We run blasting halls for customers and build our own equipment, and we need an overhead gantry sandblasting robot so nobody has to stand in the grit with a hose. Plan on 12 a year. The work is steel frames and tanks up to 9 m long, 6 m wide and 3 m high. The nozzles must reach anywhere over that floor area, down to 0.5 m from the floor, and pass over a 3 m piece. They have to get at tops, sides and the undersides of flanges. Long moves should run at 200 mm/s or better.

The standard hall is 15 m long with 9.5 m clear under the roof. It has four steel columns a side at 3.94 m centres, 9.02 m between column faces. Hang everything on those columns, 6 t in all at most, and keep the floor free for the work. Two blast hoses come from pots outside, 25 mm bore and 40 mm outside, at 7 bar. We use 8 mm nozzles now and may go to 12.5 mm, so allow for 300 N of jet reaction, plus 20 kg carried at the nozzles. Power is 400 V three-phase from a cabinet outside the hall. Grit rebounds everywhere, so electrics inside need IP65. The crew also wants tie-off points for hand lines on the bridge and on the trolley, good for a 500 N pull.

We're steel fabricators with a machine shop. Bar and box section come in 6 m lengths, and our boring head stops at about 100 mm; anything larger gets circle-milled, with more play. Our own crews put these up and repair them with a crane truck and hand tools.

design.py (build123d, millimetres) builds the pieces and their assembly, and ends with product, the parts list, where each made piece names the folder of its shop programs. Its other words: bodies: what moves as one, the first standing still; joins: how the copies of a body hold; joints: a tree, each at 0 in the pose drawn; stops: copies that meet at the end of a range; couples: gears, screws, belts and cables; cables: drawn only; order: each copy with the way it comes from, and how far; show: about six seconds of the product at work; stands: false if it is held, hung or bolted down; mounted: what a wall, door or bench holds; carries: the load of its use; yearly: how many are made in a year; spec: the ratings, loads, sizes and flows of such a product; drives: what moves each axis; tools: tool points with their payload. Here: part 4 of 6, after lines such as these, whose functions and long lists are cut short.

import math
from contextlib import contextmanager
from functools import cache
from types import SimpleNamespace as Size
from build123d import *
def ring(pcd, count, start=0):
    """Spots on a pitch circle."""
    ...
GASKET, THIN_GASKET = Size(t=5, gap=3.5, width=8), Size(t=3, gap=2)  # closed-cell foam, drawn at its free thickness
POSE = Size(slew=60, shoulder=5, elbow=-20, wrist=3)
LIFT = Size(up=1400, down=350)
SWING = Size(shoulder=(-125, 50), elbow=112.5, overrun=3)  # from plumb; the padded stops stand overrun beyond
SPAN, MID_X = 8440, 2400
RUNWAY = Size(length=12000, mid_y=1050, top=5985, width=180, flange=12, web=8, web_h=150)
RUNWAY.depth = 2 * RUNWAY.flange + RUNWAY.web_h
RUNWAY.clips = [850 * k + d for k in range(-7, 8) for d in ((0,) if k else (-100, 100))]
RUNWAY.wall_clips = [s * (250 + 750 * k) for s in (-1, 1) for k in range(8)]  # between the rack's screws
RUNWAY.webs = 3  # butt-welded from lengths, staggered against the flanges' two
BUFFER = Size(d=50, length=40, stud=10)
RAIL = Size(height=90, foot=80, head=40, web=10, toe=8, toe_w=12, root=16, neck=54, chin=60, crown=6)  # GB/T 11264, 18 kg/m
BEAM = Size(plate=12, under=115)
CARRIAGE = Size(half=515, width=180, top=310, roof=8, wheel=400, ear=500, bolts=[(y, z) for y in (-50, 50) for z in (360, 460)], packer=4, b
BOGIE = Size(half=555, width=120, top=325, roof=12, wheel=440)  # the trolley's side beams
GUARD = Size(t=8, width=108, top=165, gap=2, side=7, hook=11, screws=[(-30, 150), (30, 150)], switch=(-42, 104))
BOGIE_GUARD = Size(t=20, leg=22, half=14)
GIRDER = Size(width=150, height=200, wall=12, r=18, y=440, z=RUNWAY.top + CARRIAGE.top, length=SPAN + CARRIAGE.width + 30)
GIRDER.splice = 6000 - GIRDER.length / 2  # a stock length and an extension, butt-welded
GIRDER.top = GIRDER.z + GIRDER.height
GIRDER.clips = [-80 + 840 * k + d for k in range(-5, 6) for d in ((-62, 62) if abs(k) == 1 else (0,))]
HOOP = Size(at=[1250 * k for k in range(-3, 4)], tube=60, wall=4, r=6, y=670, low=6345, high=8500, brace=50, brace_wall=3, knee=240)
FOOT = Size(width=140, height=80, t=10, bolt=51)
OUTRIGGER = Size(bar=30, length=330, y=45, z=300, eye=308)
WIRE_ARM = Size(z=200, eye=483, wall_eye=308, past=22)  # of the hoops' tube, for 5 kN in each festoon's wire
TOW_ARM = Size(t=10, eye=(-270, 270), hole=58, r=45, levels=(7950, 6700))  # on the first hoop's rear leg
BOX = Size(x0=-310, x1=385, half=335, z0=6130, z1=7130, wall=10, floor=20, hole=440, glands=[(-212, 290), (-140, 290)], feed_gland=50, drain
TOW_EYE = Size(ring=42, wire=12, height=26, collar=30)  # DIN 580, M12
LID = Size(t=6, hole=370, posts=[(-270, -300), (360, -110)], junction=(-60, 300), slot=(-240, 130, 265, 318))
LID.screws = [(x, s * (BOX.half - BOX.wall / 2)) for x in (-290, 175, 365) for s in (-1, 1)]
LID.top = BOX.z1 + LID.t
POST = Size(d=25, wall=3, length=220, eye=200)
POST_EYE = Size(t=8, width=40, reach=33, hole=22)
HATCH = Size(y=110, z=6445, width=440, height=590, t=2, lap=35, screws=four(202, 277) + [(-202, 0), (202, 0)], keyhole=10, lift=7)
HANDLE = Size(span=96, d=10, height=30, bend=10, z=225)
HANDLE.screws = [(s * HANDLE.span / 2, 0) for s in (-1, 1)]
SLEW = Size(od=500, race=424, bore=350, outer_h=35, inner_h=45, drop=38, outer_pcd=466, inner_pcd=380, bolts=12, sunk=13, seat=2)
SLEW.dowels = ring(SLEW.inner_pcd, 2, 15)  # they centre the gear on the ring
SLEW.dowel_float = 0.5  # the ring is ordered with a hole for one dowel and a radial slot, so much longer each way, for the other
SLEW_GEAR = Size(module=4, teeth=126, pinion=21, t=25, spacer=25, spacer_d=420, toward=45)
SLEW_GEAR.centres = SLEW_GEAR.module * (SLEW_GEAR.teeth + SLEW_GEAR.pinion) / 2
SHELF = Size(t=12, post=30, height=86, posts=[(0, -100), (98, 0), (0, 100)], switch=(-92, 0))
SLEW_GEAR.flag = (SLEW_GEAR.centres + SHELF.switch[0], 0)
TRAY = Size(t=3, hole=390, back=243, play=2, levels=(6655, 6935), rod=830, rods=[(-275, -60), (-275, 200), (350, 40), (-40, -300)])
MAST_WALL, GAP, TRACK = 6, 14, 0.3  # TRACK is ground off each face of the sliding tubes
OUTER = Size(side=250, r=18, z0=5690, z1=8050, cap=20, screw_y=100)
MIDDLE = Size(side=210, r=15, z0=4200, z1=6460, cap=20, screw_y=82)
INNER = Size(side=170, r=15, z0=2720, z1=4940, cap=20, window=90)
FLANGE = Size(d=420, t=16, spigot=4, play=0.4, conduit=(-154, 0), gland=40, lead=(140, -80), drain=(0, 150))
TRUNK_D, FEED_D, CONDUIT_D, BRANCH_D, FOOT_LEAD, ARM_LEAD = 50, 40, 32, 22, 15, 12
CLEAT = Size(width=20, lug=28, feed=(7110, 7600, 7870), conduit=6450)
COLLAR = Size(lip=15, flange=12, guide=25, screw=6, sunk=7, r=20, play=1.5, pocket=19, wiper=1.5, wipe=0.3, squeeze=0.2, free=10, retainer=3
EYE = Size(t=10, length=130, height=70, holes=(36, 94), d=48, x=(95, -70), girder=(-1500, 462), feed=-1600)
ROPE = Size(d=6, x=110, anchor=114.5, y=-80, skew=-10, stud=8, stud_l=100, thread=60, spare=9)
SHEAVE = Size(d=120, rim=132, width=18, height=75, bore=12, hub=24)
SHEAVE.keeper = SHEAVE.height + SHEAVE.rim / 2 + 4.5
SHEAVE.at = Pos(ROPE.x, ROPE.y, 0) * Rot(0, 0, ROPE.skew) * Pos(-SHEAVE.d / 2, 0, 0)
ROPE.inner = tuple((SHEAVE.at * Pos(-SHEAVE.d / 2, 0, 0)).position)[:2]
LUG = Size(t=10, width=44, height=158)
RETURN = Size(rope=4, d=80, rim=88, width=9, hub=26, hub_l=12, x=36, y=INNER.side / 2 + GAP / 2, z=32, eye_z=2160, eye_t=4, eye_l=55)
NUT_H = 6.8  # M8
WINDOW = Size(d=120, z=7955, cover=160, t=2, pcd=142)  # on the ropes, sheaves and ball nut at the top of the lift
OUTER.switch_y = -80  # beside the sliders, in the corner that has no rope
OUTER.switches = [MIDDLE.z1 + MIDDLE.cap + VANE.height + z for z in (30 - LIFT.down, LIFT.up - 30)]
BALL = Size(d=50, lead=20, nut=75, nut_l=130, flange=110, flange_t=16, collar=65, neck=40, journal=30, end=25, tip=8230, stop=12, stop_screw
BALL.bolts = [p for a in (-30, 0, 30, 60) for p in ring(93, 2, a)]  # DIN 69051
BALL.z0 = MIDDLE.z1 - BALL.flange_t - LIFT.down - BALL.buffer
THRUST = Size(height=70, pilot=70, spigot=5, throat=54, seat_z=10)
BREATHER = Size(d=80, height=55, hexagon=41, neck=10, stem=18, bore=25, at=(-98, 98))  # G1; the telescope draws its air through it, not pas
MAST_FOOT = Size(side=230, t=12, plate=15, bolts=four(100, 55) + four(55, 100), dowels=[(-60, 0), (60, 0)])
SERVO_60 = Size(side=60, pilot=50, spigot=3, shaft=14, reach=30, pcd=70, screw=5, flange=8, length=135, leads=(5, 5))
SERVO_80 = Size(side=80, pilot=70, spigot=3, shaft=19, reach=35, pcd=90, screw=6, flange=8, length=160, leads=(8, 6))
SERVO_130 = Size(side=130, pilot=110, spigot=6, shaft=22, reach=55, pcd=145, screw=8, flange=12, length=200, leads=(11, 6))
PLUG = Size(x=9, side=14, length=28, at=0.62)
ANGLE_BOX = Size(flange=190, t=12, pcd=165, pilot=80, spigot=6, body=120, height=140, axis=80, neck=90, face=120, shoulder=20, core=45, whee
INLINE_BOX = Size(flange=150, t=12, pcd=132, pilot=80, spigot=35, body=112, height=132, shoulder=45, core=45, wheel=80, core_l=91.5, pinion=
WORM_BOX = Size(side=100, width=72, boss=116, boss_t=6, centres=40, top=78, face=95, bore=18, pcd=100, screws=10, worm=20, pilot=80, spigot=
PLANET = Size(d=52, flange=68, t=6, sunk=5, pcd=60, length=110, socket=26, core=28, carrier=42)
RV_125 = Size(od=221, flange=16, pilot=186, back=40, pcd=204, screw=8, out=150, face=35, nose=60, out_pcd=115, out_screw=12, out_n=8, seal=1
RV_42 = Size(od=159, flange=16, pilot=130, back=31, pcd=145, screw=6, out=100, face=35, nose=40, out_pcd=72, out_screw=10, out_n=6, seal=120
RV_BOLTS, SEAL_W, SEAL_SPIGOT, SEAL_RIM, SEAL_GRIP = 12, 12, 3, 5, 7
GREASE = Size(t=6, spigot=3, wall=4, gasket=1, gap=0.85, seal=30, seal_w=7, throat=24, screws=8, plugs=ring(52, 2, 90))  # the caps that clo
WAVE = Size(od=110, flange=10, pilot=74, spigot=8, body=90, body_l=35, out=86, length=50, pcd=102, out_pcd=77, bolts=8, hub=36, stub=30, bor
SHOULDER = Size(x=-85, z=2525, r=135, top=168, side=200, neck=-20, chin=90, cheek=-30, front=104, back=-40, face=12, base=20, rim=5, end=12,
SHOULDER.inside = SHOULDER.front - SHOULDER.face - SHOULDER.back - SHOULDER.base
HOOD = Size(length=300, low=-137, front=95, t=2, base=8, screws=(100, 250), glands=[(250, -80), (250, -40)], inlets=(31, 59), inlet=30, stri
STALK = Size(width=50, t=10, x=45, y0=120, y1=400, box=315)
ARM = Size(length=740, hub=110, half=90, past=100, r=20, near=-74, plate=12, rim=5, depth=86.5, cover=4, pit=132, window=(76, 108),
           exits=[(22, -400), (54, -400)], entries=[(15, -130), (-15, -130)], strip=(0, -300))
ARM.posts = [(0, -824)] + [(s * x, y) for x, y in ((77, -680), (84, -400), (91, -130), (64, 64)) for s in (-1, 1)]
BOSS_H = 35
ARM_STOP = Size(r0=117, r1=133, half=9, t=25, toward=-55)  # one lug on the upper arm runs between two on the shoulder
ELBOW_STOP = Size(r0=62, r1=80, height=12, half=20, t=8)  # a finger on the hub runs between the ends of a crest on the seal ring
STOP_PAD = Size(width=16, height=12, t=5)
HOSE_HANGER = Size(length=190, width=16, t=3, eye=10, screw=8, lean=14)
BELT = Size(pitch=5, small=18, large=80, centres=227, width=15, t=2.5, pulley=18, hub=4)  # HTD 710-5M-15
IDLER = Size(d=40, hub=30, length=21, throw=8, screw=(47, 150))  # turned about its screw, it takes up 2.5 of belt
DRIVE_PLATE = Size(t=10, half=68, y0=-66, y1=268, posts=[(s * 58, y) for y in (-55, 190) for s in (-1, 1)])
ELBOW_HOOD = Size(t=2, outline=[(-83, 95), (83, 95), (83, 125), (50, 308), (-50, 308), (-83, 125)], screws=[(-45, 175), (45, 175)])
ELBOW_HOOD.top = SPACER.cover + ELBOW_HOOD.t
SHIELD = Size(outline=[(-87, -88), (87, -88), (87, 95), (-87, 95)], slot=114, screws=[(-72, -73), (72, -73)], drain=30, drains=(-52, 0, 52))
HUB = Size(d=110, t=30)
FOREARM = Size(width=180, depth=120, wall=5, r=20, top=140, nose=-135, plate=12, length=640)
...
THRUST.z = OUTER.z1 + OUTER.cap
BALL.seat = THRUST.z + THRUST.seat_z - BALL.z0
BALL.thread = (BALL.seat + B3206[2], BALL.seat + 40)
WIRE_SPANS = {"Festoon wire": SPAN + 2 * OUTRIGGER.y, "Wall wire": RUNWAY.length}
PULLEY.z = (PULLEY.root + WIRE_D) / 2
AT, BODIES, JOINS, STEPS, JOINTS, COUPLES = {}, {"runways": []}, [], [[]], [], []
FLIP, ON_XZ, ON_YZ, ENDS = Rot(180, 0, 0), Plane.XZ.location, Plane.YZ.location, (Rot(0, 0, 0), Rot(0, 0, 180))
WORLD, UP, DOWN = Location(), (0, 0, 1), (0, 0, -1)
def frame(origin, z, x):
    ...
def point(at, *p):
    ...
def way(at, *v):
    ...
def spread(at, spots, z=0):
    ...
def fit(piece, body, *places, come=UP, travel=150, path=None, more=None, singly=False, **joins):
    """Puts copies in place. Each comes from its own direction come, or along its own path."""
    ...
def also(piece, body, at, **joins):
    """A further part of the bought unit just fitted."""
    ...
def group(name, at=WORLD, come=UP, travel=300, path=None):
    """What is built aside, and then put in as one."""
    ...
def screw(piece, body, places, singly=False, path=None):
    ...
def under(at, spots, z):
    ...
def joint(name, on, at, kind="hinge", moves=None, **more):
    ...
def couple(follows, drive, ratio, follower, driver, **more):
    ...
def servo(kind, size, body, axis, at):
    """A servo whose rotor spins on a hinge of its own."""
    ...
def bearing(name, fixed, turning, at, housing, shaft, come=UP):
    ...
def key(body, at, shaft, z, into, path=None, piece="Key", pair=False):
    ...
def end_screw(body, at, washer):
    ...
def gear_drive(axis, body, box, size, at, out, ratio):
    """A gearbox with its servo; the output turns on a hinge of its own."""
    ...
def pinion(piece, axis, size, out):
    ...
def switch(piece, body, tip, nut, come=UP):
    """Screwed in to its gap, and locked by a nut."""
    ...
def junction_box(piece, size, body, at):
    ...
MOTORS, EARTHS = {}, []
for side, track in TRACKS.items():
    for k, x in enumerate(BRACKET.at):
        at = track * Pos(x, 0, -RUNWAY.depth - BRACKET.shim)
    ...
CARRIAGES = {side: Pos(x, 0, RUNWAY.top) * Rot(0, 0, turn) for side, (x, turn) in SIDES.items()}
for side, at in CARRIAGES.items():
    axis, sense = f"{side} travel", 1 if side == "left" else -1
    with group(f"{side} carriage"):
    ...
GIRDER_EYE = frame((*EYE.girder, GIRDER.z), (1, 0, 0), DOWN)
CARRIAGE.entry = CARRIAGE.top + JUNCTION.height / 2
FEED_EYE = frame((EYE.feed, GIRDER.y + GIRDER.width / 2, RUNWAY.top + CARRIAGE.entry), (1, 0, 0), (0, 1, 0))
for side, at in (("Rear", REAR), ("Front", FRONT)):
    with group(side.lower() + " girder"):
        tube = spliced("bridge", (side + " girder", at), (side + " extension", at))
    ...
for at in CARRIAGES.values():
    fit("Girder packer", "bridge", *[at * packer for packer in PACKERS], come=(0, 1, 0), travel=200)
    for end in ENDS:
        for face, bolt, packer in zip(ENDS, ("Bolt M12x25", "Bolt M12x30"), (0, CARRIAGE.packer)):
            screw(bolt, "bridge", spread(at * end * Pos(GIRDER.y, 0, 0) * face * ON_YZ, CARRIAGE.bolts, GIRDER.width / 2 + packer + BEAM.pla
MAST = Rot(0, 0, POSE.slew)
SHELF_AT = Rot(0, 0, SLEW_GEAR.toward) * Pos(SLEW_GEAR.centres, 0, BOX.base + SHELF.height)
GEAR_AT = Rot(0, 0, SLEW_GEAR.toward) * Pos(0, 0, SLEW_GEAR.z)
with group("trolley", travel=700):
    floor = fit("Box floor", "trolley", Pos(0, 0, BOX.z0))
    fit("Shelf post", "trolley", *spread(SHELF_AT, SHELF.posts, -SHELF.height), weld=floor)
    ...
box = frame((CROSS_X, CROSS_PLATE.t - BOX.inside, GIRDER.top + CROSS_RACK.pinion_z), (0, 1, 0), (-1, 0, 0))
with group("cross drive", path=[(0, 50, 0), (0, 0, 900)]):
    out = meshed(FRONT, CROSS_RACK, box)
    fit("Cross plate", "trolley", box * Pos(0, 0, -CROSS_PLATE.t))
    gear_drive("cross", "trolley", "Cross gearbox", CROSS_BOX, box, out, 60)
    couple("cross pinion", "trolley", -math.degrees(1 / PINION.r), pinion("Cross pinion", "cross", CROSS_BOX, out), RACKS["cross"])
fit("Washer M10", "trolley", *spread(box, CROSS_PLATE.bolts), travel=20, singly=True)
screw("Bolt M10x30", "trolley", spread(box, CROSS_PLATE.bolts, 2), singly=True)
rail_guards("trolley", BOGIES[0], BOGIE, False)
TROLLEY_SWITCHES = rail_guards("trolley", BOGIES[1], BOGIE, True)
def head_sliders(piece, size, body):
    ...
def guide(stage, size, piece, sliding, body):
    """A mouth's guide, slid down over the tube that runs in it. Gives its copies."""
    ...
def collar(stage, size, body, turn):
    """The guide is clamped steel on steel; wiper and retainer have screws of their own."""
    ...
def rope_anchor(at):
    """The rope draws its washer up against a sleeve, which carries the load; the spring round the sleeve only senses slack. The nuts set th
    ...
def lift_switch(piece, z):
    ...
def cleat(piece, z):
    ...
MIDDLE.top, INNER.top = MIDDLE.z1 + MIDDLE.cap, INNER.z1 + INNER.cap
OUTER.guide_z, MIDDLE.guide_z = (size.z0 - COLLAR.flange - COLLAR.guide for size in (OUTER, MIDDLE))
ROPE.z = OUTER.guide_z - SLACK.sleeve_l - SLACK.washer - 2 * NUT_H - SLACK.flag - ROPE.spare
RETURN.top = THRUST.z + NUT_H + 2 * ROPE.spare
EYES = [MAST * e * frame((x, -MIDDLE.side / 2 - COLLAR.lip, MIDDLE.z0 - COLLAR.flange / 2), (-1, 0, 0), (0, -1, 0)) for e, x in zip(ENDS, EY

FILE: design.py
with group("mast", come=DOWN, travel=2100):
    tube = fit("Outer tube", "mast", MAST * Pos(0, 0, OUTER.z0))
    fit("Mast flange", "mast", MAST * Pos(0, 0, SLEW.z - FLANGE.t), come=DOWN, travel=450, weld=tube)
    fit("Outer mouth", "mast", MAST * Pos(0, 0, OUTER.z0 - COLLAR.flange), come=DOWN, weld=tube)
    fit("Mast cap", "mast", MAST * Pos(0, 0, OUTER.z1), weld=tube)
    with group("sliding tubes", come=DOWN, travel=2600):
        tube = fit("Middle tube", "middle stage", MAST * Pos(0, 0, MIDDLE.z0))
        mouth = fit("Middle mouth", "middle stage", MAST * Pos(0, 0, MIDDLE.z0 - COLLAR.flange), come=DOWN, weld=tube)
        fit("Hose eye", "middle stage", *EYES, come=(1, 0, 0), weld=mouth)
        cap = fit("Middle cap", "middle stage", MAST * Pos(0, 0, MIDDLE.z1), weld=tube)
        forks = [MAST * e * SHEAVE.at * Pos(0, 0, MIDDLE.top) * ON_XZ for e in ENDS]
        fit("Sheave lug", "middle stage", *[at * Pos(0, 0, z) for at in forks for z in (SHEAVE.width / 2, -SHEAVE.width / 2 - LUG.t)], come=(0, 1, 0), weld=cap)
        fit("Switch vane", "middle stage", MAST * Pos(-track_half(MIDDLE), OUTER.switch_y, MIDDLE.top) * ON_YZ, come=(0, 1, 0), weld=cap)
        guide("Outer", OUTER, "Middle slider", MIDDLE, "mast")
        with group("ball screw", come=DOWN, travel=4100):
            spindle = fit("Ball screw", "lift screw", MAST * Pos(0, 0, BALL.z0))
            ball_nut = also("Ball nut", "middle stage", MAST * Pos(0, 0, MIDDLE.z1 - BALL.flange_t))
            fit("Lift buffer", "lift screw", MAST * Pos(0, 0, BALL.z0), come=DOWN, press=spindle)
            fit("Stop disc", "lift screw", MAST * Pos(0, 0, BALL.z0 - BALL.stop), come=DOWN)
            screw("Cap screw M10x30", "lift screw", under(MAST, BALL.stop_screws, BALL.z0 - BALL.stop))
        screw("Cap screw M10x35", "middle stage", spread(MAST, BALL.bolts, MIDDLE.top))
        fit("Grease nipple", "middle stage", MAST * Pos(BALL.nut / 2, 0, MIDDLE.z1 - BALL.flange_t + BALL.nipple) * ON_YZ, travel=20)
        head_sliders("Middle slider", MIDDLE, "middle stage")
        for k, fork in enumerate(forks):
            at = fork * Pos(0, SHEAVE.height, 0)
            fit("Sheave hub", "middle stage", at * Pos(0, 0, -SHEAVE.width / 2), come=(0, 1, 0))
            also("Sheave", f"sheave {k + 1}", at)
            screw("Bolt M12x50", "middle stage", [at * Pos(0, 0, SHEAVE.width / 2 + LUG.t)])
            fit("Nut M12", "middle stage", at * FLIP * Pos(0, 0, SHEAVE.width / 2 + LUG.t), travel=20)
            screw("Cap screw M6x45", "middle stage", [fork * Pos(0, SHEAVE.keeper, SHEAVE.width / 2 + LUG.t)])
            fit("Nut M6", "middle stage", fork * Pos(0, SHEAVE.keeper, -SHEAVE.width / 2 - LUG.t) * FLIP, travel=15)
            joint(f"sheave {k + 1}", "middle stage", at)
        with group("inner stage", come=DOWN, travel=950):
            tube = fit("Inner tube", "inner stage", MAST * Pos(0, 0, INNER.z0))
            fit("Inner cap", "inner stage", MAST * Pos(0, 0, INNER.z1), weld=tube)
            fit("Mast foot", "inner stage", MAST * Pos(0, 0, INNER.z0 - MAST_FOOT.t), come=DOWN, weld=tube)
            lowered = guide("Middle", MIDDLE, "Inner slider", INNER, "middle stage")
            head_sliders("Inner slider", INNER, "inner stage")
            fit("Rope stud", "inner stage", *spread(MAST, opposite(*ROPE.inner), INNER.z1), travel=60)
            fit("Nut M8", "inner stage", *spread(MAST, opposite(*ROPE.inner), INNER.top))
            ROPE_EYES = [MAST * face.location * Pos(RETURN.d / 2 - RETURN.x, INNER.z0 + RETURN.eye_z, track_half(INNER)) for face in FACES[1::2]]
            fit("Rope eye", "inner stage", *ROPE_EYES, travel=20)
            screw("Button screw M8x10", "inner stage", [at * Pos(0, 0, RETURN.eye_t) for at in ROPE_EYES])
        for k, face in enumerate(FACES[1::2]):
            at, name = MAST * face.location * Pos(-RETURN.x, MIDDLE.z0 + RETURN.z, 0), f"return sheave {k + 1}"
            move = {"path": [[0, 0, -130], way(at, 0, 0, 200)], "aside": {copy: [0, 0, -200] for copy in lowered}}
            fit("Return hub", "middle stage", at * Pos(0, 0, MIDDLE.side / 2 - MAST_WALL - RETURN.hub_l), more=move)
            also("Return sheave", name, at * Pos(0, 0, RETURN.y))
            screw("Button screw M10x16", "middle stage", [at * Pos(0, 0, track_half(MIDDLE))])
            joint(name, "middle stage", at * Pos(0, 0, RETURN.y))
        collar("Middle", MIDDLE, "middle stage", 90)
    collar("Outer", OUTER, "mast", 0)
    SLACK_SWITCHES = [rope_anchor(MAST * end) for end in ENDS]
    spots = opposite(RETURN.x + RETURN.d / 2, RETURN.y)
    fit("Return stud", "mast", *under(MAST, spots, RETURN.top), come=DOWN, travel=110)
    fit("Nut M8", "mast", *spread(MAST, spots, THRUST.z), travel=40)
    for x, y in spots:  # the lock nuts go in through the window
        fit("Nut M8", "mast", MAST * Pos(x, y, OUTER.z1 - NUT_H), path=[(0, 0, WINDOW.z - OUTER.z1), (100 - x, -y, 0), (150, 0, 0)])
    window = MAST * Pos(OUTER.side / 2, 0, WINDOW.z) * ON_YZ
    fit("Window cover", "mast", window, travel=20)
    screw("Button screw M5x8", "mast", spread(window, ring(WINDOW.pcd, 4, 45), WINDOW.t))
    fit("Gland M16", "mast", *[at * Rot(0, 0, 30) for at in under(MAST, opposite(*FLANGE.lead), SLEW.z - FLANGE.t)], travel=20, singly=True)
    fit("Gland M40", "mast", *[at * Rot(0, 0, 30) for at in under(MAST, [FLANGE.conduit], SLEW.z - FLANGE.t)], travel=20)
screw("Cap screw M12x110", "mast", spread(MAST, ring(SLEW.inner_pcd, SLEW.bolts), SLEW_GEAR.z + SLEW_GEAR.t))
LOW_SWITCH = lift_switch("Short switch", OUTER.switches[0])
fit("Flag sleeve", "mast", GEAR_AT * Pos(*SLEW_GEAR.flag, SLEW_GEAR.t), travel=20)
screw("Cap screw M8x20", "mast", [GEAR_AT * Pos(*SLEW_GEAR.flag, SLEW_GEAR.t + 8)])

# ---------------------------------------------------------------- slew and lift drives
SLEW_SWITCH = GEAR_AT * Pos(*SLEW_GEAR.flag, SLEW_GEAR.t + 16 + SWITCH.gap)
with group("slew drive", travel=2000):
    fit("Slew shelf", "trolley", SHELF_AT)
    box = SHELF_AT * Pos(0, 0, SHELF.t)
    gear_drive("slew", "trolley", "Slew gearbox", INLINE_BOX, box, box, 150)
    couple("slew pinion", "slew", -SLEW_GEAR.teeth / SLEW_GEAR.pinion, pinion("Slew pinion", "slew", INLINE_BOX, box), slew_gear)
    switch("Limit switch", "trolley", SLEW_SWITCH, Pos(0, 0, box.position.Z - SLEW_SWITCH.position.Z))
fit("Washer M10", "trolley", *spread(SHELF_AT, SHELF.posts, SHELF.t), travel=20)
screw("Cap screw M10x30", "trolley", spread(SHELF_AT, SHELF.posts, SHELF.t + 2))

cleat("Conduit cleat", CLEAT.conduit)
fit("Tray rod", "trolley", *spread(WORLD, TRAY.rods, BOX.z0 + TRAY.rod), travel=1000)
for z in TRAY.levels:
    fit("Nut M12", "trolley", *under(WORLD, TRAY.rods, z), come=DOWN, travel=500)
    fit("Cable tray", "trolley", Pos(0, 0, z), travel=1700)
    fit("Nut M12", "trolley", *spread(WORLD, TRAY.rods, z + TRAY.t), travel=500)
cleat("Cable cleat", CLEAT.feed[0])
HATCH_AT = Pos(BOX.x1, HATCH.y, HATCH.z) * ON_YZ
with group("hatch", HATCH_AT, travel=200):
    at = HATCH_AT * Pos(0, HANDLE.z, 0)
    fit("Hatch", "trolley", HATCH_AT)
    fit("Handle", "trolley", at * Pos(0, 0, HATCH.t), travel=20)
    screw("Button screw M5x10", "trolley", under(at, HANDLE.screws, 0))
screw("Button screw M5x10", "trolley", spread(HATCH_AT, HATCH.screws, HATCH.t))
POSTS = [frame((*spot, LID.top), UP, Vector(LID.posts[1]) - Vector(LID.posts[0])) for spot in LID.posts]
with group("lid", travel=1000):
    for at, end, post in zip(POSTS, ENDS[::-1], fit("Tow post", "trolley", *POSTS, weld=fit("Box lid", "trolley", Pos(0, 0, BOX.z1)))):
        fit("Post eye", "trolley", at * end * Pos(0, 0, POST.eye - POST_EYE.t / 2), travel=50, weld=[post])  # the eyes point away from each other
        fit("Tube plug", "trolley", at * Pos(0, 0, POST.length - 10), travel=20, press=[post])
screw("Button screw M5x12", "trolley", spread(WORLD, LID.screws, LID.top))
junction_box("Junction box", JUNCTION, "trolley", Pos(*LID.junction, LID.top))
fit("Mast skirt", "mast", MAST * Pos(0, 0, LID.top), travel=1000, press=["Outer tube-1"])
for z in CLEAT.feed[1:]:
    cleat("Cable cleat", z)

at = MAST * Pos(0, 0, THRUST.z)
housing = fit("Thrust housing", "mast", at, travel=200)
bearing(3206, "mast", "lift screw", at * Pos(0, 0, THRUST.seat_z), housing, spindle)
fit("Lock nut", "lift screw", at * Pos(0, 0, THRUST.seat_z + B3206[2]))
box = at * Pos(0, 0, THRUST.height) * ENDS[1]
fit("Lift gearbox", "mast", box)
sleeve = also("Lift gearbox input", "lift motor", box * ANGLE_INPUT.location)
couple("lift motor", "lift screw", 8, sleeve, also("Lift gearbox output", "lift screw", at * Pos(0, 0, THRUST.height)), unit=True)
screw("Cap screw M10x100", "mast", spread(box, ring(ANGLE_BOX.pcd, 4, 45), ANGLE_BOX.t))
servo("Servo 2000 W", SERVO_130, "mast", "lift", box * ANGLE_INPUT.location)
LIFT_SWITCH = lift_switch("Limit switch", OUTER.switches[1])
fit("Breather", "mast", at * Pos(*BREATHER.at), travel=BREATHER.stem + 2)
joint("lift screw", "mast", at)
couple("lift screw", "lift", -360 / BALL.lead, spindle, ball_nut, unit=True)

# ---------------------------------------------------------------- hoops
TOW_ARMS = [Pos(MID_X + HOOP.at[0], HOOP.y + HOOP.tube / 2, z) for z in TOW_ARM.levels]
for k, x in enumerate(HOOP.at):
    feet = []
    with group(f"hoop {k + 1}", travel=2200):
        top = fit("Hoop top", "bridge", frame((MID_X + x, -HOOP.y, HOOP.high), (0, 1, 0), DOWN))
        for end in ENDS:
            at = Pos(MID_X + x, 0, 0) * end * Pos(0, -HOOP.y, HOOP.low)
            leg = fit("Hoop leg", "bridge", at * Rot(0, 0, 90), come=(-1, 0, 0), weld=top)
            knee = (0, HOOP.tube / 2, HOOP.leg - HOOP.tube / 2 - HOOP.knee)
            fit("Hoop brace", "bridge", at * frame(knee, (0, 1, 1), (0, -1, 1)), come=(-1, 0, 0), weld=top + leg)
            stub = fit("Hoop stub", "bridge", at * frame((0, 0, 0), (0, 1, 0), UP), come=(-1, 0, 0), weld=leg)
            feet.append(at * Pos(0, HOOP.stub + FOOT.t, 0) * ON_XZ)
            fit("Hoop foot", "bridge", feet[-1], come=DOWN, weld=stub)
        if k == 0:
            tow_arms = fit("Tow arm", "bridge", *TOW_ARMS, come=(0, 1, 0), weld=leg)
    screw("Bolt M12x25", "bridge", [at * Pos(s * FOOT.bolt, 0, FOOT.t) for at in feet for s in (-1, 1)])


# ---------------------------------------------------------------- shoulder
def stop_pad(body, at, r, angle, side, onto):
    """On the radial face at angle, toward side (1: anticlockwise); r is its outer edge."""
    fit("Stop pad", body, at * Rot(0, 0, angle) * Pos(r - STOP_PAD.width / 2, 0, STOP_PAD.height / 2) * Rot(-90 * side, 0, 0), travel=10, glue=onto)


def close_reducer(name, rv, at, body):
    cap = at * Pos(0, 0, -rv.back - GREASE.gap) * FLIP
    with group(f"{name.lower()} grease cap", cap, travel=rv.reach):
        holder = fit(f"{name} grease cap", body, cap)
        fit("Input seal", body, cap * Pos(0, 0, GREASE.t + rv.dish - GREASE.seal_w), travel=20, press=holder)
        fit(f"{name} grease gasket", body, cap * Pos(0, 0, -GREASE.gasket), come=DOWN, travel=20)
        screw("Set screw M6x8", body, spread(cap, GREASE.plugs, GREASE.t + rv.dish))
    screw("Button screw M4x16", body, spread(cap, ring(rv.cap_pcd, GREASE.screws, 22.5), GREASE.t))


def cycloidal(name, rv, at, out, fixed, moving, spinning):
    """A reducer with the seal ring that its screws hold. The shoulder's is closed before it goes in, the elbow's once the forearm is bolted on."""
    with group(f"{name.lower()} reducer", at, travel=150):
        fit(f"{name} reducer", fixed, at)
        parts = also(f"{name} reducer input", spinning, at), also(f"{name} reducer output", moving, out)
        if rv is RV_125:
            close_reducer(name, rv, at, fixed)
    with group(f"{name.lower()} seal", at, travel=50):
        holder = fit(f"{name} seal ring", fixed, at * ENDS[1] * Pos(0, 0, rv.flange))
        fit(f"{name} seal", fixed, at * Pos(0, 0, 2 * rv.flange - SEAL_W), press=holder)
        for side in (-1, 1) if rv is RV_42 else ():
            stop_pad(fixed, at * Pos(0, 0, 2 * rv.flange), ELBOW_STOP.r1, side * ELBOW_STOP.crest - 90, side, holder)
    screw(f"Cap screw M{rv.screw}x35", fixed, spread(at, ring(rv.pcd, RV_BOLTS), rv.flange + SEAL_GRIP))
    return parts


SHOULDER_AT = MAST * Pos(SHOULDER.x, 0, SHOULDER.z) * ON_XZ
ARM_AT = SHOULDER_AT * Rot(0, 0, POSE.shoulder)
HOOD_AT = SHOULDER_AT * Pos(SHOULDER.side + SHOULDER.end, 0, SHOULDER.back)
with group("shoulder unit", come=DOWN, travel=300):
    at, s, body = SHOULDER_AT, SHOULDER, "inner stage"
    base = fit("Shoulder base", body, at * Pos(0, 0, s.back))
    walls = fit("Shoulder rim", body, at * Pos(0, 0, s.back + s.base), weld=base)
    walls += fit("Shoulder neck", body, at * Pos(s.neck, s.r, s.back + s.base) * ON_YZ, come=(0, 1, 0), weld=base)
    face = fit("Shoulder face", body, at * Pos(0, 0, s.front - s.face), weld=walls)
    top = fit("Shoulder top", body, MAST * Pos(0, 0, s.z + s.top), weld=base + face)
    end = fit("Shoulder end", body, at * frame((s.side + s.end, 0, 0), (-1, 0, 0), UP), come=DOWN, weld=base + face + top)
    fit("Box stalk", body, HOOD_AT * Pos(STALK.x, 0, -STALK.t), come=DOWN, weld=fit("Hood base", body, HOOD_AT, come=(1, 0, 0), weld=end))
    for side, swing in zip((-1, 1), SWING.shoulder):
        lug = at * Rot(0, 0, ARM_STOP.toward + swing + side * (SWING.overrun + 2 * ARM_STOP.half + pad_angle(ARM_STOP.r0))) * Pos(0, 0, s.back - ARM_STOP.t)
        stop_pad(body, lug, ARM_STOP.r1, -side * ARM_STOP.half, -side, fit("Stop lug", body, lug, come=DOWN, travel=30, weld=base))
    fit("Dowel", body, *spread(MAST, MAST_FOOT.dowels, s.z + s.top), travel=30, press=top)
    box = at * Pos(0, 0, s.front - s.face + s.skim)
    with group("shoulder motor", at, path=[(0, 0, -s.recess), (0, 35, 0), (600, 0, 0)]):
        fit("Worm gearbox", body, box)
        worm, worm_wheel = also("Worm", "shoulder motor", box * WORM_INPUT.location), also("Worm wheel", "shoulder input", box * ENDS[1])
        servo("Servo 750 W", SERVO_80, body, "shoulder", box * WORM_INPUT.location)
    spots = ring(WORM_BOX.pcd, WORM_BOX.screws)
    HANGER_AT = at * Pos(*spots.pop(HOSE_HANGER.screw), s.front) * Rot(0, 0, HOSE_HANGER.lean)
    screw("Cap screw M6x16", body, spread(at, spots, s.front - s.sunk))
    fit("Hose hanger", body, HANGER_AT, travel=20)
    screw("Cap screw M6x25", body, [HANGER_AT * Pos(0, 0, HOSE_HANGER.t)])
    turn = Pos(0, 0, s.back + s.skim) * Rot(0, 180, 0)
    couple("shoulder input", "shoulder", 102, *cycloidal("Shoulder", RV_125, at * turn, ARM_AT * turn, body, "upper arm", "shoulder input"), unit=True)
    couple("shoulder motor", "shoulder input", 7.5, worm, worm_wheel, unit=True)
    joint("shoulder input", body, at)
    junction_box("Distributor", STRIP, body, HOOD_AT * Pos(*HOOD.strip, HOOD.base) * Rot(0, 0, 90))
    fit("Gland M20", body, *under(HOOD_AT, HOOD.glands, 0), travel=20)
    fit("Shoulder hood", body, HOOD_AT * Pos(0, 0, HOOD.depth) * FLIP, come=DOWN)
    screw("Button screw M4x10", body, [HOOD_AT * Pos(x, y, HOOD.base / 2) * Rot(turn, 0, 0) for y, turn in ((s.top, -90), (HOOD.low, 90)) for x in HOOD.screws])
    fit("Hood grommet", body, *[HOOD_AT * Pos(x, s.top, HOOD.inlet) * Rot(-90, 0, 0) for x in HOOD.inlets], travel=20, snap=["Shoulder hood-1"])
screw("Cap screw M12x25", "inner stage", spread(MAST, MAST_FOOT.bolts, INNER.z0))
junction_box("Foot box", FOOT_BOX, "inner stage", HOOD_AT * Pos(STALK.x, STALK.box, 0) * Rot(0, 0, 90))

# ---------------------------------------------------------------- upper arm
ELBOW_FIXED = ARM_AT * Pos(*ELBOW_AT, ARM.near + BOSS_H)
ELBOW_OUT = ELBOW_FIXED * Rot(0, 0, POSE.elbow)
ARM.floor = ARM.near - ARM.plate
ARM.back = ARM.floor - ARM.depth - GASKET.gap - ARM.cover
with group("upper arm", ARM_AT, DOWN, 100):
    plate = fit("Arm plate", "upper arm", ARM_AT * Pos(0, 0, ARM.floor))
    rim = fit("Arm rim", "upper arm", ARM_AT * Pos(0, 0, ARM.floor - ARM.depth), come=DOWN, weld=plate)
    fit("Arm rim", "upper arm", ARM_AT * Pos(0, 0, ARM.floor) * Rot(0, 180, 0), weld=plate + rim)
    fit("Elbow boss", "upper arm", ELBOW_FIXED * Pos(0, 0, -BOSS_H), weld=plate)
    fit("Stop lug", "upper arm", ARM_AT * Rot(0, 0, ARM_STOP.toward) * Pos(0, 0, ARM.near), weld=plate)
    elbow_input, elbow_output = cycloidal("Elbow", RV_42, ELBOW_FIXED, ELBOW_OUT, "upper arm", "forearm", "elbow input")
    junction_box("Distributor", STRIP, "upper arm", ARM_AT * Pos(*ARM.strip, ARM.floor) * FLIP * Rot(0, 0, 90))
    fit("Gland M20", "upper arm", *spread(ARM_AT, ARM.exits, ARM.near), travel=20)
    fit("Spacer 80", "upper arm", *spread(ELBOW_FIXED, ELBOW_HOOD.screws + SHIELD.screws, -BOSS_H))
    fit("Hood gasket", "upper arm", ELBOW_FIXED * Pos(0, 0, -BOSS_H), glue=plate)
    hood = ELBOW_FIXED * Pos(0, 0, ELBOW_HOOD.top - BOSS_H)
    fit("Elbow hood", "upper arm", hood * Rot(0, 180, 0), come=DOWN)
    fit("Elbow shield", "upper arm", hood * Rot(0, 180, 0), come=(0, -1, 0), travel=200)
    screw("Button screw M6x12", "upper arm", spread(hood, ELBOW_HOOD.screws + SHIELD.screws))
screw("Cap screw M12x30", "upper arm", under(ARM_AT, ring(RV_125.out_pcd, RV_125.out_n), ARM.floor))

# ---------------------------------------------------------------- forearm and wrist
FOREARM_AT = ELBOW_OUT * Pos(0, 0, RV_42.face + HUB.t + FOREARM.depth / 2) * Rot(-90, 0, 0)
ROLL_AT = FOREARM_AT * Pos(0, 0, FOREARM.nose)
HEAD_AT = FOREARM_AT * Pos(0, 0, -FOREARM.length)
SWING_AT = HEAD_AT * ON_XZ * Rot(0, 0, POSE.wrist)
WRIST.turn = 180 / MITRE.teeth - POSE.wrist
with group("forearm", ELBOW_OUT, travel=100):
    at = FOREARM_AT
    tube = fit("Forearm tube", "forearm", at)
    nose = fit("Forearm nose", "forearm", ROLL_AT, come=DOWN, weld=tube)
    hub = fit("Elbow hub", "forearm", ELBOW_OUT * Pos(0, 0, RV_42.face + HUB.t) * FLIP, weld=tube)
    fit("Stop finger", "forearm", ELBOW_OUT * Pos(0, 0, 2 * RV_42.flange + ELBOW_STOP.height - ELBOW_STOP.t), come=(0, 1, 0), weld=hub)
    fit("Cap tab", "forearm", *[at * e * Pos(0, FOREARM.depth / 2 - FOREARM.wall, FOREARM.top) * ON_XZ for e in ENDS], come=(0, 1, 0), weld=tube)
    with group("roll unit", at, DOWN, 100):
        fit("Roll reducer", "forearm", ROLL_AT)
        couple("roll input", "roll", -100, also("Roll reducer input", "roll input", ROLL_AT), also("Roll reducer output", "wrist", ROLL_AT), unit=True)
        roll_wheel = fit("Roll wheel", "roll input", at * Pos(0, 0, SPUR.roll_z))
        screw("Set screw M4x8", "roll input", [at * Pos(-SPUR.wheel_hub / 2, 0, SPUR.roll_z + SPUR.wheel_l - SPUR.grub) * Rot(0, -90, 0)])
    fit("Long dowel", "forearm", *spread(ROLL_AT, MOTOR_PLATE.dowels, 1), come=DOWN, travel=80, press=nose)
    fit("Roll skirt", "forearm", ROLL_AT, come=DOWN, travel=60)
    screw("Cap screw M4x25", "forearm", under(ROLL_AT, ring(WAVE.pcd, WAVE.bolts, 22.5), -WAVE.flange - ROLL_SKIRT.web))
    with group("wrist tube", at, DOWN, 100):
        tube = fit("Wrist tube", "wrist", at)
        fit("Wrist cone", "wrist", ROLL_AT * Pos(0, 0, -WAVE.length), weld=tube)
        head = fit("Wrist head", "wrist", HEAD_AT, come=DOWN, weld=tube)
        box = at * Pos(0, 0, PLANET.z)
        fit("Wrist gearbox", "wrist", box)
        sun = also("Wrist gearbox input", "wrist input", box)
        couple("wrist input", "wrist shaft", 80, sun, also("Wrist gearbox output", "wrist shaft", box * Pos(0, 0, -PLANET.length) * Rot(0, 0, WRIST.turn) * FLIP), unit=True)
        screw("Cap screw M4x12", "wrist", spread(box, ring(PLANET.pcd, WAVE.bolts, 22.5)))
    for x, y in ring(WAVE.out_pcd, WAVE.bolts):
        screw("Cap screw M4x30", "wrist", under(ROLL_AT, [(x, y)], -WAVE.length - CONE.grip), path=[(0, 0, 60), (3 * x, -3 * y, 0)])
    turning = HEAD_AT * Rot(0, 0, WRIST.turn)
    with group("wrist shaft", at, DOWN, 700):
        shaft = fit("Wrist shaft", "wrist shaft", turning)
        bearing(6003, "wrist", "wrist shaft", turning * Pos(0, 0, MITRE.mount), head, shaft, DOWN)
        key("wrist shaft", turning, WRIST.seat, WRIST.keys[0], shaft, pair=True)
        key("wrist shaft", turning, WRIST.top, WRIST.keys[1], shaft, piece="Long key", pair=True)
        driving_mitre = fit("Mitre gear", "wrist shaft", turning, come=DOWN)
        end_screw("wrist shaft", turning * Pos(0, 0, MITRE.front) * FLIP, "End washer 22")
    with group("quill shaft", at, travel=420):
        shaft = fit("Quill shaft", "wrist input", at)
        for z in PLANET.keys:
            key("wrist input", at, WRIST.top, z, shaft)
        swing_wheel = fit("Swing wheel", "wrist input", at * Pos(0, 0, SPUR.swing_z))
        fit("Shaft sleeve", "wrist input", at * Pos(0, 0, SPUR.swing_z + SPUR.wheel_w))
    fit("Spacer 50", "forearm", *spread(at, MOTOR_PLATE.posts, FOREARM.floor), travel=320)
    with group("wrist motors", at, travel=320):
        plate = fit("Motor plate", "forearm", at * Pos(0, 0, MOTOR_PLATE.z))
        for axis, piece, x, z, wheel in (("roll", "Roll pinion", -SPUR.centres, SPUR.roll_z, roll_wheel), ("wrist", "Swing pinion", SPUR.centres, SPUR.swing_z, swing_wheel)):
            servo("Servo 400 W", SERVO_60, "forearm", axis, at * Pos(x, 0, MOTOR_PLATE.top))
            gear = at * Pos(x, 0, 0)
            couple(axis + " motor", axis + " input", -1, fit(piece, axis + " motor", gear * Pos(0, 0, z), come=DOWN), wheel)
            screw("Set screw M4x6", axis + " motor", [gear * Pos(-SPUR.hub / 2, 0, SPUR.top - SPUR.grub) * Rot(0, -90, 0)], path=[(0, 0, 20), (-80, 0, 0)])
    screw("Cap screw M6x20", "forearm", spread(at, MOTOR_PLATE.posts, MOTOR_PLATE.top))
    bearing(6902, "forearm", "wrist input", at * Pos(0, 0, MOTOR_PLATE.top - B6902[2]), plate, None)
    end_screw("wrist input", at * Pos(0, 0, MOTOR_PLATE.top), "End washer 19")
    with group("forearm cap", at, travel=100):
        cap = fit("Forearm cap", "forearm", at * Pos(0, 0, FOREARM.top))
        fit("Cap gasket", "forearm", at * Pos(0, 0, FOREARM.top - THIN_GASKET.t), come=DOWN, travel=20, glue=cap)
        fit("Forearm connector", "forearm", *spread(at, CAP.plugs, FOREARM.top + CAP.height), travel=30)
        fit("Connector nut", "forearm", *under(at, CAP.plugs, FOREARM.top + CAP.height - FOREARM.wall), travel=60)
    screw("Button screw M5x10", "forearm", [at * e * Pos(0, -FOREARM.depth / 2, FOREARM.top + CAP.screw_z) * ON_XZ for e in ENDS])
    port = HEAD_AT * ON_XZ
    with group("swing shaft", port, travel=100):
        cap = fit("Wrist cap", "wrist", port)
        race = bearing(3203, "wrist", "nozzles", port * Pos(0, 0, MITRE.mount), cap, None)
        fit("Circlip", "wrist", port * Pos(0, 0, MITRE.mount + B3203[2]), snap=cap)
        fit("Wrist seal", "wrist", port * Pos(0, 0, WRIST_CAP.end - WRIST_CAP.seal), press=cap)
        shaft = fit("Swing shaft", "nozzles", SWING_AT, press=race)
        key("nozzles", SWING_AT, WRIST.seat, WRIST.keys[0], shaft, [(0, 0, 4), (0, -40, 0)], pair=True)
        key("nozzles", SWING_AT, WRIST.seat, FORK.key, shaft, piece="Long key", pair=True)
        couple("wrist shaft", "wrist", -1, driving_mitre, fit("Mitre gear", "nozzles", SWING_AT, come=DOWN))
        end_screw("nozzles", SWING_AT * Pos(0, 0, MITRE.front) * FLIP, "End washer 22")
    screw("Cap screw M5x16", "wrist", spread(port, ring(HEAD.pcd, 4, 45), HEAD.side / 2 + WRIST_CAP.flange))
    fit("Sealing plug", "wrist", HEAD_AT * Pos(0, 0, -HEAD.below), come=DOWN, press=head)
screw("Cap screw M10x80", "forearm", under(ELBOW_OUT, ring(RV_42.out_pcd, RV_42.out_n), GREASE.spigot - RV_42.back))
close_reducer("Elbow", RV_42, ELBOW_FIXED, "upper arm")

# ---------------------------------------------------------------- elbow drive and the arm's covers
at = ELBOW_FIXED
fit("Spacer 50", "upper arm", *under(at, DRIVE_PLATE.posts, -BOSS_H - ARM.plate))
with group("elbow motor", at, DOWN, 200):
    plate = fit("Elbow drive plate", "upper arm", at * Pos(0, 0, DRIVE_PLATE.z))
    servo("Servo 400 W", SERVO_60, "upper arm", "elbow", at * Pos(0, BELT.centres, DRIVE_PLATE.z + DRIVE_PLATE.t))
    small = fit("Motor pulley", "elbow motor", at * Pos(0, BELT.centres, BELT.z), come=DOWN)
    screw("Set screw M4x6", "elbow motor", [at * Pos(-SERVO_60.shaft / 2 - 6, BELT.centres, BELT.z + BELT.pulley / 2) * Rot(0, -90, 0)])
screw("Cap screw M6x20", "upper arm", under(at, DRIVE_PLATE.posts, DRIVE_PLATE.z))
bearing(6902, "upper arm", "elbow input", at * Pos(0, 0, DRIVE_PLATE.z), plate, None, DOWN)
key("elbow input", at, RV_42.shaft, BELT.key, elbow_input)
large = fit("Elbow pulley", "elbow input", at * Pos(0, 0, BELT.z), come=DOWN)
end_screw("elbow input", at * Pos(0, 0, BELT.z) * FLIP, "End washer 19")

fit("Belt", "upper arm", at * Pos(0, 0, BELT.z + (BELT.pulley - BELT.width) / 2), more={"in_place": "wound"})  # an endless belt, slipped over the pulleys
idler = at * Pos(*IDLER.screw, DRIVE_PLATE.z) * FLIP
fit("Idler hub", "upper arm", idler, travel=30)
also("Idler roller", "idler", idler * Pos(IDLER.throw, 0, BELT.hub))
screw("Cap screw M8x30", "upper arm", [idler * Pos(0, 0, IDLER.length)])
joint("idler", "upper arm", idler * Pos(IDLER.throw, 0, BELT.hub))
fit("Spacer 90", "upper arm", *under(ARM_AT, ARM.posts, ARM.floor))
with group("arm cover", ARM_AT, DOWN, 50):
    cover = fit("Arm cover", "upper arm", ARM_AT * Pos(0, 0, ARM.back))
    fit("Arm gasket", "upper arm", ARM_AT * Pos(0, 0, ARM.back + ARM.cover), glue=cover)
    fit("Cover grommet", "upper arm", *under(ARM_AT, ARM.entries, ARM.back), travel=20, snap=cover)
screw("Button screw M6x12", "upper arm", under(ARM_AT, ARM.posts, ARM.back))

# ---------------------------------------------------------------- nozzles
FORK_AT = SWING_AT * Pos(0, FORK.t / 2, 0) * ON_XZ
JETS = spread(FORK_AT, [(-FORK.x, FORK.y), (FORK.x, FORK.y)])
fork = fit("Nozzle fork", "nozzles", FORK_AT, come=(0, 1, 0))
end_screw("nozzles", SWING_AT * Pos(0, 0, FORK.face), "End washer 22")
for at in JETS:
    coupling = fit("Hose coupling", "nozzles", at, come=(0, 1, 0))
    fit("Nozzle clamp", "nozzles", at, come=(0, 1, 0), clamp=coupling)
    screw("Cap screw M6x40", "nozzles", [at * Pos(x, FORK.ear, FORK.t / 2) * Rot(-90, 0, 0) for x in (-FORK.screw, FORK.screw)])
    fit("Nozzle", "nozzles", at)

# ---------------------------------------------------------------- festoons
BRIDGE_RUN = RUNWAY.length / 2 - BUFFER.length - CARRIAGE.half - BEAM.plate - GUARD.t
TROLLEY_RUN = GIRDER.length / 2 - BUFFER.length - BOGIE.half - BEAM.plate - BOGIE_GUARD.t
RANGES = {"bridge": [RUNWAY.mid_y - BRIDGE_RUN, RUNWAY.mid_y + BRIDGE_RUN], "trolley": [MID_X - TROLLEY_RUN, MID_X + TROLLEY_RUN]}


def string_wire(piece, kind, body, line, middle, pulleys, drive):
    """A wire along the line's X, drawn taut by its nuts, and the pulleys that run on it. Gives each pulley's body and the place of its middle clamp."""
    carriers = []
    for k, (x, share) in enumerate(pulleys):
        name, at = f"{kind.lower()} pulley {k + 1}", line * Pos(x, 0, 0)
        fit(f"{kind} pulley", name, at, come=DOWN)
        also(f"{kind} sheave", name + " sheave", at * Pos(0, 0, PULLEY.z) * ON_XZ)
        joint(name, body, at * ON_YZ, "slide", range=[share * end for end in RANGES[drive]])
        joint(name + " sheave", name, at * Pos(0, 0, PULLEY.z) * ON_XZ)
        COUPLES.append({"follows": name, "drive": drive, "ratio": share, "cable": True})
        carriers.append((name, at * Pos(0, 0, -PULLEY.drop)))
    fit(piece, body, line * Pos(middle, 0, 0), more={"in_place": "threaded"})
    fit("Nut M8", body, *[line * Pos(middle, 0, 0) * end * Pos((WIRE_SPANS[piece] + HOOP.tube) / 2, 0, 0) * ON_YZ for end in ENDS], travel=30)
    return carriers


HOSE_CARRIERS = string_wire("Festoon wire", "Festoon", "bridge", Pos(0, CARRIAGE.half + BEAM.plate + WIRE_ARM.eye, RUNWAY.top + WIRE_ARM.z), MID_X, HOSE_PULLEYS, "trolley")
for k, (body, eye, spots) in enumerate((("bridge", GIRDER_EYE, EYE.holes), ("bridge", FEED_EYE, EYE.holes[1:]), ("middle stage", EYES[0], EYE.holes))):
    fit("Hose grommet", body, *spread(eye, [(x, 0) for x in spots], EYE.t), travel=20, snap=[f"Hose eye-{k + 1}"])
fit("Conduit grommet", "middle stage", EYES[1] * Pos(EYE.holes[0], 0, EYE.t), travel=20, snap=["Hose eye-4"])
INLET_AT = Pos(WALL.x, INLET.y, 0) * ON_YZ
INLETS = under(INLET_AT, INLET.ports, INLET.t + INLET.hexagon + COUPLING.thread_l)
MOUNTED = [name for name in BODIES["runways"] if name.startswith("Wall plate")]
MOUNTED += fit("Supply inlet", "runways", Pos(WALL.x, *WALL.box) * ON_YZ) + fit("Inlet plate", "runways", INLET_AT)
fit("Inlet nipple", "runways", *spread(INLET_AT, INLET.ports, INLET.t))
fit("Hose coupling", "runways", *INLETS, come=DOWN)
for s in (1, -1):
    at = Pos(WALL.x, RUNWAY.mid_y + s * RUNWAY.length / 2, WALL.wire_z) * ON_YZ
    with group("far wire anchor" if s > 0 else "near wire anchor", at):
        MOUNTED += fit("Anchor plate", "runways", at)
        fit("Wall arm", "runways", at * Pos(0, 0, FOOT.t), weld=MOUNTED[-1:])
CABLE_CARRIERS = string_wire("Wall wire", "Cable", "runways", Pos(WALL.x + FOOT.t + WIRE_ARM.wall_eye, 0, WALL.wire_z) * Rot(0, 0, 90), RUNWAY.mid_y, CABLE_PULLEYS, "bridge")
for at, arm in zip(TOW_ARMS, tow_arms):
    fit("Trunk grommet", "bridge", at * Pos(*TOW_ARM.eye, TOW_ARM.t), travel=20, snap=[arm])

# ---------------------------------------------------------------- the eight axes
SHAFTS, JOINTS[:] = JOINTS[:], []
joint("bridge", "runways", frame((MID_X, 0, RUNWAY.top + RAIL.height), (0, 1, 0), UP), "slide", range=RANGES["bridge"])
joint("trolley", "bridge", frame((0, 0, GIRDER.top + RAIL.height), (1, 0, 0), UP), "slide", range=RANGES["trolley"])
joint("slew", "trolley", Pos(0, 0, SLEW.top - SLEW.outer_h / 2), moves="mast", range=[-180 - POSE.slew, 180 - POSE.slew])
joint("lift", "mast", Pos(0, 0, OUTER.z0), "slide", "middle stage", range=[-LIFT.down, LIFT.up])
joint("inner stage", "middle stage", Pos(0, 0, MIDDLE.z0), "slide", range=[-LIFT.down, LIFT.up])
joint("shoulder", "inner stage", SHOULDER_AT * Pos(0, 0, SHOULDER.back), moves="upper arm", range=[end - POSE.shoulder for end in SWING.shoulder])
joint("elbow", "upper arm", ELBOW_FIXED, moves="forearm", range=[s * SWING.elbow - POSE.elbow for s in (-1, 1)])
joint("roll", "forearm", ROLL_AT * Pos(0, 0, -WAVE.length / 2), moves="wrist", range=[-180, 180])
joint("wrist", "wrist", SWING_AT * Pos(0, 0, MITRE.mount + B3203[2] / 2), moves="nozzles", range=[-135 - POSE.wrist, 135 - POSE.wrist])
JOINTS.extend(SHAFTS)
joint("elbow input", "upper arm", ELBOW_FIXED)
joint("roll input", "forearm", ROLL_AT)
joint("wrist input", "forearm", FOREARM_AT * Pos(0, 0, MOTOR_PLATE.top))
joint("wrist shaft", "wrist", HEAD_AT * Pos(0, 0, MITRE.mount))
COUPLES.append({"follows": "inner stage", "drive": "lift", "ratio": 1, "cable": True})
couple("elbow input", "elbow", 164, elbow_input, elbow_output, unit=True)
COUPLES.append({"follows": "elbow motor", "drive": "elbow input", "between": small + large, "belt": "Belt-1"})


# ================================================================ cables, ropes and hoses
CABLES = []


def hung(body, at, *spots):
    """Free spots (x, y, z) of a cable, or (x, y, z, direction) where it is guided."""
    return [[body, point(at, *spot[:3]), way(at, *spot[3]) if len(spot) > 3 else None] for spot in spots]


def laid(body, at, r, *corners):
    """Straight runs from corner to corner, bent at radius r."""
    corners = [Vector(point(at, *corner)) for corner in corners]
    runs = [(b - a).normalized() for a, b in zip(corners, corners[1:])]
    spots = [(corners[0], runs[0])]
    for corner, u, v in zip(corners[1:], runs, runs[1:]):
        back = r * math.tan(math.radians(u.get_angle(v)) / 2)
        spots += [(corner - u * back, u), (corner + v * back, v)]
    return [[body, point(WORLD, *p), way(WORLD, *u)] for p, u in spots + [(corners[-1], runs[-1])]]


def cable(d, spots, finish="black rubber"):
    for k, spot in enumerate(spots):
        before, here, after = (Vector(spots[min(max(i, 0), len(spots) - 1)][1]) for i in (k - 1, k, k + 1))
        onward = Vector(spot[2]) if spot[2] else sum((run / run.dot(run) for run in (here - before, after - here) if run.length), Vector())
        spot[2] = way(WORLD, *onward.normalized())
    CABLES.append({"d": d, "finish": finish, "through": spots})


def leads(axis, run, at, apart, *corners):
    """A servo's power-and-brake lead and its encoder lead: out of their plugs by run, then side by side."""
    motor = MOTORS[axis]
    for s, d in zip((1, -1), motor.size.leads):
        plug = [point(motor.at, s * PLUG.x, (motor.size.side + PLUG.side) / 2, PLUG.at * motor.size.length + z) for z in (0, run)]
        cable(d, laid(motor.body, WORLD, 3.2 * d, *plug, *[point(at, *(Vector(corner) + s * Vector(apart))) for corner in corners]))


def lashing(body, spot, along, hanger):
    """Two turns of wire round a hose; at the shoulder they go on to the hanger's eye."""
    eye = Vector(point(HANGER_AT, 0, -HOSE_HANGER.length, 0)) - Vector(spot)
    at = frame(spot, along, eye.cross(Vector(along)))
    turns = [(x, y, k - 4, (-y, x, 0.6)) for k, (x, y) in enumerate((3 * ring(HOSE.d + 3, 4))[:9])]
    cable(3, hung(body, at, *turns) + hung(body, HANGER_AT, (0, -HOSE_HANGER.length, 0, DOWN)) * hanger, "steel")


def coil(body, r, z0, z1, start, end):
    """Slack turns round the mast, for the slew."""
    count = round((end - start) / 45)
    return [spot for k in range(count + 1) for spot in hung(body, Rot(0, 0, start + (end - start) * k / count), (r, 0, z0 + (z1 - z0) * k / count))]


# ---------------------------------------------------------------- hoist and return ropes
for end, eye in zip(ENDS, ROPE_EYES):
    at = MAST * end
    over = [(x, 0, MIDDLE.top + SHEAVE.height + z, (-z, 0, x)) for x, z in ring(SHEAVE.d, 8)[:5]]
    cable(ROPE.d, hung("mast", at, (ROPE.anchor, ROPE.y, ROPE.z + ROPE.stud_l, UP)) + hung("middle stage", at * SHEAVE.at, *over)
          + hung("inner stage", at, (*ROPE.inner, INNER.z1 + ROPE.stud_l, DOWN)), "steel")
    below = [(RETURN.x + x, RETURN.y, MIDDLE.z0 + RETURN.z - z, (-z, 0, -x)) for x, z in ring(RETURN.d, 8)[:5]]
    cable(RETURN.rope, hung("mast", at, (RETURN.x + RETURN.d / 2, RETURN.y, RETURN.top - ROPE.stud_l, DOWN)) + hung("middle stage", at, *below)
          + hung("inner stage", eye, (0, -RETURN.eye_l, RETURN.eye_t + 1, (0, 1, 0))), "steel")

# ---------------------------------------------------------------- earth leads, from each box to its own stud
for body, stud in EARTHS:
    cable(4, hung(body, stud, *[(x, 0, EARTH.barrel / 2) for x in (EARTH.length, EARTH.length + EARTH.lead)]), "#8fb52a plastic")

# ---------------------------------------------------------------- festoon along the wall, and the bridge's wiring
EAST, WEST, NORTH, SOUTH = (1, 0, 0), (-1, 0, 0), (0, 1, 0), (0, -1, 0)
BOX_END, BOX_SIDE, ENTRY = CARRIAGE.box[0] + JUNCTION.length / 2, CARRIAGE.box[1] + JUNCTION.width / 2 + JUNCTION.pad, CARRIAGE.entry


def wall_loop(carrier, depth):
    """From a pulley down, and up again toward the next."""
    q = (CABLE_PULLEYS[0][0] - CABLE_PULLEYS[1][0]) / 4
    return hung(*carrier, (0, 0, 0, WEST), (-q, 0, -q, DOWN), (-q, 0, q - depth, DOWN), (-2 * q, 0, -depth, WEST), (-3 * q, 0, q - depth, UP), (-3 * q, 0, -q, UP))


# 13.5 m of conduit hang between the inlet and the upper tow arm, for 10.4 m at the most. No loop comes within 900 of the rail.
cable(TRUNK_D, hung("runways", Pos(WALL.x + JUNCTION.height / 2, *WALL.box), (0, 100, JUNCTION.width / 2 + JUNCTION.pad, UP))
      + [spot for carrier in CABLE_CARRIERS for spot in wall_loop(carrier, 1150 if carrier is CABLE_CARRIERS[-1] else 520)]
      + hung("bridge", TOW_ARMS[0] * Pos(*TOW_ARM.eye), (-86, 150, 225, (86, -150, 0)), (0, 0, 50, DOWN))
      + hung("bridge", TOW_ARMS[1] * Pos(*TOW_ARM.eye), (0, 0, -10, DOWN), (-200, 0, -250, (-1, 0, -0.4)))
      + hung("bridge", CARRIAGES["left"], (700, 212, ENTRY, WEST), (400, 212, ENTRY, WEST), (BOX_END, 115, ENTRY, WEST)))
LINK = [(40, BOX_SIDE, ENTRY), (40, 258, ENTRY), (555, 258, ENTRY + 52)]
cable(BRANCH_D, laid("bridge", CARRIAGES["left"], 70, *LINK, *[(x, -SPAN - y, z) for x, y, z in LINK[::-1]]))
for side, at in CARRIAGES.items():
    leads(f"{side} travel", 45, at, (9, 0, 0), (-250, 225, ENTRY), (-250, BOX_SIDE, ENTRY))
for s, tip in zip((1, -1), BRIDGE_SWITCHES):
    (x, y, z), cross = point(CARRIAGES["right"].inverse() * tip, 0, 0, SWITCH.length), -170 + 10 * s
    cable(4, laid("bridge", CARRIAGES["right"], 13, (x, y, z), (x - 16 * s, y, z), (x - 16 * s, -70, z), (cross, -70, z), (cross, 175, z), (cross, 175, ENTRY), (cross, BOX_SIDE, ENTRY)))
cable(4, hung("bridge", CARRIAGES["left"] * Pos(-CARRIAGE.half - BEAM.plate, OUTRIGGER.y, 0), (60 - OUTRIGGER.eye, 0, OUTRIGGER.z + OUTRIGGER.bar / 2), (0, 0, CARRIAGE.ear - 10)), "steel")

# ---------------------------------------------------------------- festoon along the bridge
COILS = [[(-700, -170, -450), (-390, -70, -350), (0, 0, 0, EAST), (480, 150, -130), (740, 150, -480, DOWN)],
         [(-30, 0, -770, WEST), (-270, -80, -330, UP), (0, 0, 0, EAST), (150, 0, -90), (260, 0, -380, DOWN)],
         [(-120, -80, -620, WEST), (-290, -150, -380, UP), (-170, -40, -110), (0, 0, 0, EAST), (190, 0, -250, DOWN)],
         [(-190, -90, -510, WEST), (-330, -180, -320, UP), (0, 0, 0, EAST), (170, 0, -200, DOWN), (170, 0, -720, DOWN), (40, -60, -890, (-1, -0.5, 0))]]


def festoon(clamp):
    """The coils that a hose or conduit makes on the four pulleys: 10 m from the girder to the trolley, for 7.7 m at the most."""
    y = clamp * PULLEY.pitch
    return ([spot for (body, at), spots in zip(HOSE_CARRIERS, COILS) for spot in hung(body, at * Pos(0, y, 0), *spots)]
            + hung("trolley", Pos(0, y, 0), (540, 860, 5340, UP), (660, 720, 5700, UP), (490, 670, 5880, WEST), (250, 610, 5810)))


# Two blast hoses, 25 x 40: wall, bridge, festoon, mast collar, shoulder, nozzle. Their bends at collar and nozzles are eased to about three diameters
DROPS = [[(-1680, -30, 620), (-1680, 90, 1100), (-1680, 215, 1700), (-1670, 320, 2770), (-1660, 420, 3910), (-1650, 462, 5140)],
         [(-1680, 20, 610), (-1680, 140, 1090), (-1680, 265, 1700), (-1665, 370, 2770), (-1645, 480, 3930), (-1610, 540, 5180)]]
# About 2.5 m of each hose hang between the collar and the shoulder's hanger, for the lift's lowest position
ON_MAST = [[(-40, -245, 4100, (0, -1, -1)), (-65, -430, 3880), (-115, -600, 3565), (-65, -615, 3180), (100, -430, 2835), (195, -150, 2610), (85, -140, 2440), (-25, -130, 2280)],
           [(-40, -310, 4100, (0, -1.7, -1)), (-35, -510, 3910), (-50, -630, 3570), (115, -565, 3205), (290, -415, 2885), (310, -200, 2650), (150, -195, 2450), (-45, -190, 2260)]]
ON_ARM = [[(-35, -85, 2160), (50, -15, 2030), (115, 10, 1900), (160, 20, 1760)], [(-225, -220, 2030), (-335, -230, 1780)]]
ON_WRIST = [[(300, 0, 1490), (390, -40, 1240), (370, -110, 1030), (250, -260, 940), (115, -375, 1050), (50, -460, 1240), (-50, -325, 1395)],
            [(-325, -230, 1540), (-215, -190, 1370), (40, -120, 1260), (235, -125, 1145), (305, -290, 1090), (120, -450, 1170), (-20, -435, 1335), (-115, -320, 1410)]]
for k, (inlet, hole, jet) in enumerate(zip(INLETS, EYE.holes, JETS[::-1])):
    mouth, bend = -COUPLING.length - 2, 3.3 * HOSE.d
    slack = [(-1300 + 90 * k, 600, 20, SOUTH), (-1000 + 50 * k, -1000, 20, SOUTH), (-1340, -1350 - 50 * k, 20, WEST), (-1680 - 50 * k, -1000, 20, NORTH),
             (-1680 - 50 * k, -520, 20, NORTH)]  # on the floor, for the bridge's travel
    cable(HOSE.d, hung("runways", inlet, (0, 0, -COUPLING.ledge, DOWN), (0, 0, mouth, DOWN)) + hung("runways", WORLD, *slack) + hung("bridge", WORLD, *DROPS[k])
          + hung("bridge", GIRDER_EYE, (hole + bend, 0, -bend, WEST), (hole, 0, EYE.t / 2, UP), (hole + 200, 160, 245)) + festoon(2 * k - 1)
          + hung("trolley", Pos(-40 * k, 60 * k, 20 * k), (20, 520, 5680), (-70, 480, 5430))
          + hung("middle stage", Pos(-40 * k, 60 * k, 20 * k), (140, 420, 4840), (400, 380, 4400), (540, 330, 4020, DOWN), (400, 230, 3840, (-0.8, -0.6, 0)))
          + hung("middle stage", EYES[0], (hole, -bend - 10, -bend - 10, NORTH), (hole, 0, EYE.t / 2, UP))
          + hung("inner stage", MAST, *ON_MAST[k]) + hung("upper arm", MAST, *ON_ARM[k]) + hung("forearm", MAST, *ON_WRIST[k][:-3]) + hung("wrist", MAST, *ON_WRIST[k][-3:-1])
          + hung("nozzles", MAST, ON_WRIST[k][-1]) + hung("nozzles", jet, (0, 0, mouth, UP), (0, 0, -COUPLING.ledge, UP)))
    hose = {tuple(spot[1]): spot for spot in CABLES[-1]["through"]}
    for spot in (ON_MAST[k][-3], ON_MAST[k][-1], ON_WRIST[k][2 + k]):
        lashing(*hose[tuple(point(MAST, *spot))], hanger=spot is ON_MAST[k][-1])
# The strap by which the trolley tows the hoses.
cable(22, hung("trolley", WORLD, (*BOX.tow, BOX.z0 - TOW_EYE.height - (TOW_EYE.ring + TOW_EYE.wire) / 2, DOWN), (58, 340, 5990), (60, 510, 5745)), "#4a4740 plastic")
